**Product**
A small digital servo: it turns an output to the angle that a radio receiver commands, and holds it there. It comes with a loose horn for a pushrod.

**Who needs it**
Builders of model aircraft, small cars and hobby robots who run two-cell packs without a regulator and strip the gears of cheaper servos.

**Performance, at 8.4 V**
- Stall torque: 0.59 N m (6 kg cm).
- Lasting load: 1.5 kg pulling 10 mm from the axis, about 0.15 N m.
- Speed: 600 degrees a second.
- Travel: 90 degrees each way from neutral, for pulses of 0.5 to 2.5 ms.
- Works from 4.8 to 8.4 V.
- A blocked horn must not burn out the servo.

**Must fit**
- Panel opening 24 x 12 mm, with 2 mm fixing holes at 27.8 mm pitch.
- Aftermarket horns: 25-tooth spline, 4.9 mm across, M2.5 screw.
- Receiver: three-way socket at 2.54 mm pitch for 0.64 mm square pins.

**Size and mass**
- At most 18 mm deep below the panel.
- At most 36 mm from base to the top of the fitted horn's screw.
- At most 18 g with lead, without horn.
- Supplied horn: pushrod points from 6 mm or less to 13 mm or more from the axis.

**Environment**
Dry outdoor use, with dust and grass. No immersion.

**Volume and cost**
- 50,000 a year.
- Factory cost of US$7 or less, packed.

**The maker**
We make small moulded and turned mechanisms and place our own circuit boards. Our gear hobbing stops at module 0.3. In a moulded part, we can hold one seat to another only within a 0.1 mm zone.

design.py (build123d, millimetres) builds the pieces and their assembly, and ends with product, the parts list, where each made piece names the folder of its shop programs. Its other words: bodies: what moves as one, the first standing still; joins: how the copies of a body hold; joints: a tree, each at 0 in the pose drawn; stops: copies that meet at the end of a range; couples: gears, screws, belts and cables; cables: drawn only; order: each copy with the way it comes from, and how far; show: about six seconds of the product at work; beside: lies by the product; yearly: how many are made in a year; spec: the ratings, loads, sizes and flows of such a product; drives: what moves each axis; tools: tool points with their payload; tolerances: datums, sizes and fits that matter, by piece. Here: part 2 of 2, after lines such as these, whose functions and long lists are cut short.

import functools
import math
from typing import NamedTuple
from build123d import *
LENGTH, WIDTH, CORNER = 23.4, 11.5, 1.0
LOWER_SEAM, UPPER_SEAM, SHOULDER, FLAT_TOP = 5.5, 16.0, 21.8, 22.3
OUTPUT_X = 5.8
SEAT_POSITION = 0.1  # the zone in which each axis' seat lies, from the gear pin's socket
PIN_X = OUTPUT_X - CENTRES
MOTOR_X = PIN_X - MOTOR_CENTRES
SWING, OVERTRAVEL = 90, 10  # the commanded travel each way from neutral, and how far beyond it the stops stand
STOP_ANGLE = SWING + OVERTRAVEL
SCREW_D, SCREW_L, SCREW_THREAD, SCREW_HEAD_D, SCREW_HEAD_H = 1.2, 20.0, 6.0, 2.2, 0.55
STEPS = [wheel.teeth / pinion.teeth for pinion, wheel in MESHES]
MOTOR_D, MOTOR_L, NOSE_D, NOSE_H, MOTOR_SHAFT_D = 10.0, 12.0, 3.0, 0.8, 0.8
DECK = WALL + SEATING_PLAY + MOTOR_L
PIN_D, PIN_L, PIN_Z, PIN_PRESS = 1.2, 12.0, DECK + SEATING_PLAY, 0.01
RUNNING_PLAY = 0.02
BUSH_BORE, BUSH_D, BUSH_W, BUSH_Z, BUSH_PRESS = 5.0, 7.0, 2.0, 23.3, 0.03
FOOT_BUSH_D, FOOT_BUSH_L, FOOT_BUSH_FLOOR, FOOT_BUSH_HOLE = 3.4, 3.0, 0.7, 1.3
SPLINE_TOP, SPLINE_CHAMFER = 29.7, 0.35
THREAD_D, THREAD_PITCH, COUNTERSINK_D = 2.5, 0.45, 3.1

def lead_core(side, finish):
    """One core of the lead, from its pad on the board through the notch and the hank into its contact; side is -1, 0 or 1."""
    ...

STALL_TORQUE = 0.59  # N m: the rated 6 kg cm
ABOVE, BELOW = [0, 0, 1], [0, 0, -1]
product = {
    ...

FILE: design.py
    "stops": [{"joint": "output", "at": end, "between": ["Output wheel-1", "Top case-1"]} for end in (-STOP_ANGLE, STOP_ANGLE)],
    "couples": [
        {"follows": "third gear", "drive": "output", "ratio": -STEPS[3], "between": ["Third gear-1", "Output wheel-1"]},
        {"follows": "second gear", "drive": "third gear", "ratio": -STEPS[2], "between": ["Second gear-1", "Third gear-1"]},
        {"follows": "first gear", "drive": "second gear", "ratio": -STEPS[1], "between": ["First gear-1", "Second gear-1"]},
        {"follows": "rotor", "drive": "first gear", "ratio": -STEPS[0], "between": ["Motor pinion-1", "First gear-1"]},
    ],
    "drives": [{"joint": "output", "by": ["Motor-1", "Motor rotor-1"], "rated": 0.15, "peak": STALL_TORQUE, "speed": 600, "brake": False}],
    "tools": [{"on": "Output shaft-1", "at": [OUTPUT_X, 0, SPLINE_TOP], "payload_kg": 1.5}],
    # Rail VBAT: 4.8 to 8.4 V from the receiver or a two-cell pack, 1.8 A at stall, by the red and brown cores (28 AWG silicone, 3 A socket).
    # Rail +3V3: from VBAT by the regulator U2, 5 mA, for the controller U1 and the potentiometer.
    # Command: a pulse of 0.5 to 2.5 ms, 1.5 at neutral, by the orange core, through R1 to U1.
    # Motor: its two pins are soldered into the board, on the bridge Q1 to Q4 (30 V, 12 A); U1 works out its current from the supply's volts and the speed, and limits it.
    # Sensor: the potentiometer's three pins are soldered into the board: +3V3, wiper to U1's converter, ground.
    # A servo has no brake, fan or stop button, and its fuse is the supply's. The position loop with its PWM of 60 kHz, the neutral that is stored at
    # the final test, the folding back of the current to 0.45 A after a second of stall and the letting go when the pulse ends are U1's firmware
    "cables": [lead_core(side, finish) for side, finish in zip((-1, 0, 1), ("#f5a52f rubber", "#eb3f3a rubber", "#6e4641 rubber"))],
    # The top case lies upside down in a nest, and all goes in from the base's side.
    "order": [
        {"put": ["Top case-1"]},
        {"put": ["Upper bush-1"], "from": BELOW, "travel": 10},
        {"put": ["Gear pin-1"], "from": BELOW, "travel": 10},
        {"group": "output", "steps": [{"put": ["Output shaft-1"]}, {"put": ["Output spindle-1"], "from": BELOW, "travel": 6},
                                      {"put": ["Output wheel-1"], "from": BELOW, "travel": 19}]},
        {"put": ["@output"], "from": BELOW, "travel": 17},
        {"put": ["Third gear-1"], "from": BELOW, "travel": 14},
        {"put": ["Second gear-1"], "from": BELOW, "travel": 11},
        {"put": ["First gear-1"], "from": BELOW, "travel": 9},
        {"group": "middle", "steps": [{"put": ["Middle case-1"]}, {"put": ["Lower bush-1"], "from": ABOVE, "travel": 6}]},
        {"put": ["@middle"], "from": BELOW, "travel": 10},
        # A drift on its rotor's hub presses the potentiometer onto the key and up to the deck
        {"put": ["Potentiometer-1", "Potentiometer rotor-1"], "from": BELOW, "travel": 7},
        # Motor and lead are soldered to the programmed board in a jig and go in as one; the potentiometer's pins are then soldered on the open underside
        {"group": "motor", "steps": [{"put": ["Motor-1", "Motor rotor-1"]}, {"put": ["Motor pinion-1"], "from": ABOVE, "travel": 3}]},
        {"group": "core", "steps": [{"put": ["@motor"]}, {"put": ["Board-1"], "from": ABOVE, "travel": 14}]},
        {"put": ["@core"], "from": BELOW, "travel": 12},
        {"put": ["Bottom cover-1"], "from": BELOW, "travel": 7},
        {"put": [f"Case screw-{k}" for k in (1, 2, 3, 4)], "from": BELOW, "travel": SCREW_L + 1},
        # The lead comes with its socket crimped on, and is soldered with the board; the horn and its screw are only packed
        {"put": ["Socket housing-1", *[f"Socket contact-{k}" for k in (1, 2, 3)]], "from": ABOVE, "travel": 5},
        {"put": ["Horn-1", "Horn screw-1"], "from": ABOVE, "travel": 8},
    ],
    "tolerances": {
        "Middle case": {"datums": [[0, WIDTH / 2 - 0.25, UPPER_SEAM], [PIN_X + PIN_D / 2, 0, DECK + 0.5]],
                        "features": [{"at": [x, 0, DECK + 0.6], "d": d, "position": SEAT_POSITION}
                                     for x, d in ((MOTOR_X, NOSE_D + RUNNING_PLAY), (PIN_X, PIN_D), (OUTPUT_X, FOOT_BUSH_D - BUSH_PRESS))]},
        "Top case": {"datums": [[0, WIDTH / 2 - 0.25, UPPER_SEAM], [PIN_X + (PIN_D - PIN_PRESS) / 2, 0, BUSH_Z]],
                     "features": [{"at": [OUTPUT_X, 0, BUSH_Z + BUSH_W / 2], "d": BUSH_D - BUSH_PRESS, "position": SEAT_POSITION}]},
    },
    "beside": ["Horn-1", "Horn screw-1"],
    "show": [{"move": {"output": 60}, "seconds": 1}, {"move": {"output": -60}, "seconds": 1.5}, {"move": {"output": SWING}, "seconds": 1.5},
             {"move": {"output": -SWING}, "seconds": 1.5}, {"move": {"output": 0}, "seconds": 1}],
    "spec": {"grams": 13, "volts": 8.4, "size": [None, None, SPLINE_TOP], "mates": [["Output shaft-1", f"M{THREAD_D}"]],
             "loads": [{"joint": "output", "newton_metres": STALL_TORQUE}]},
}
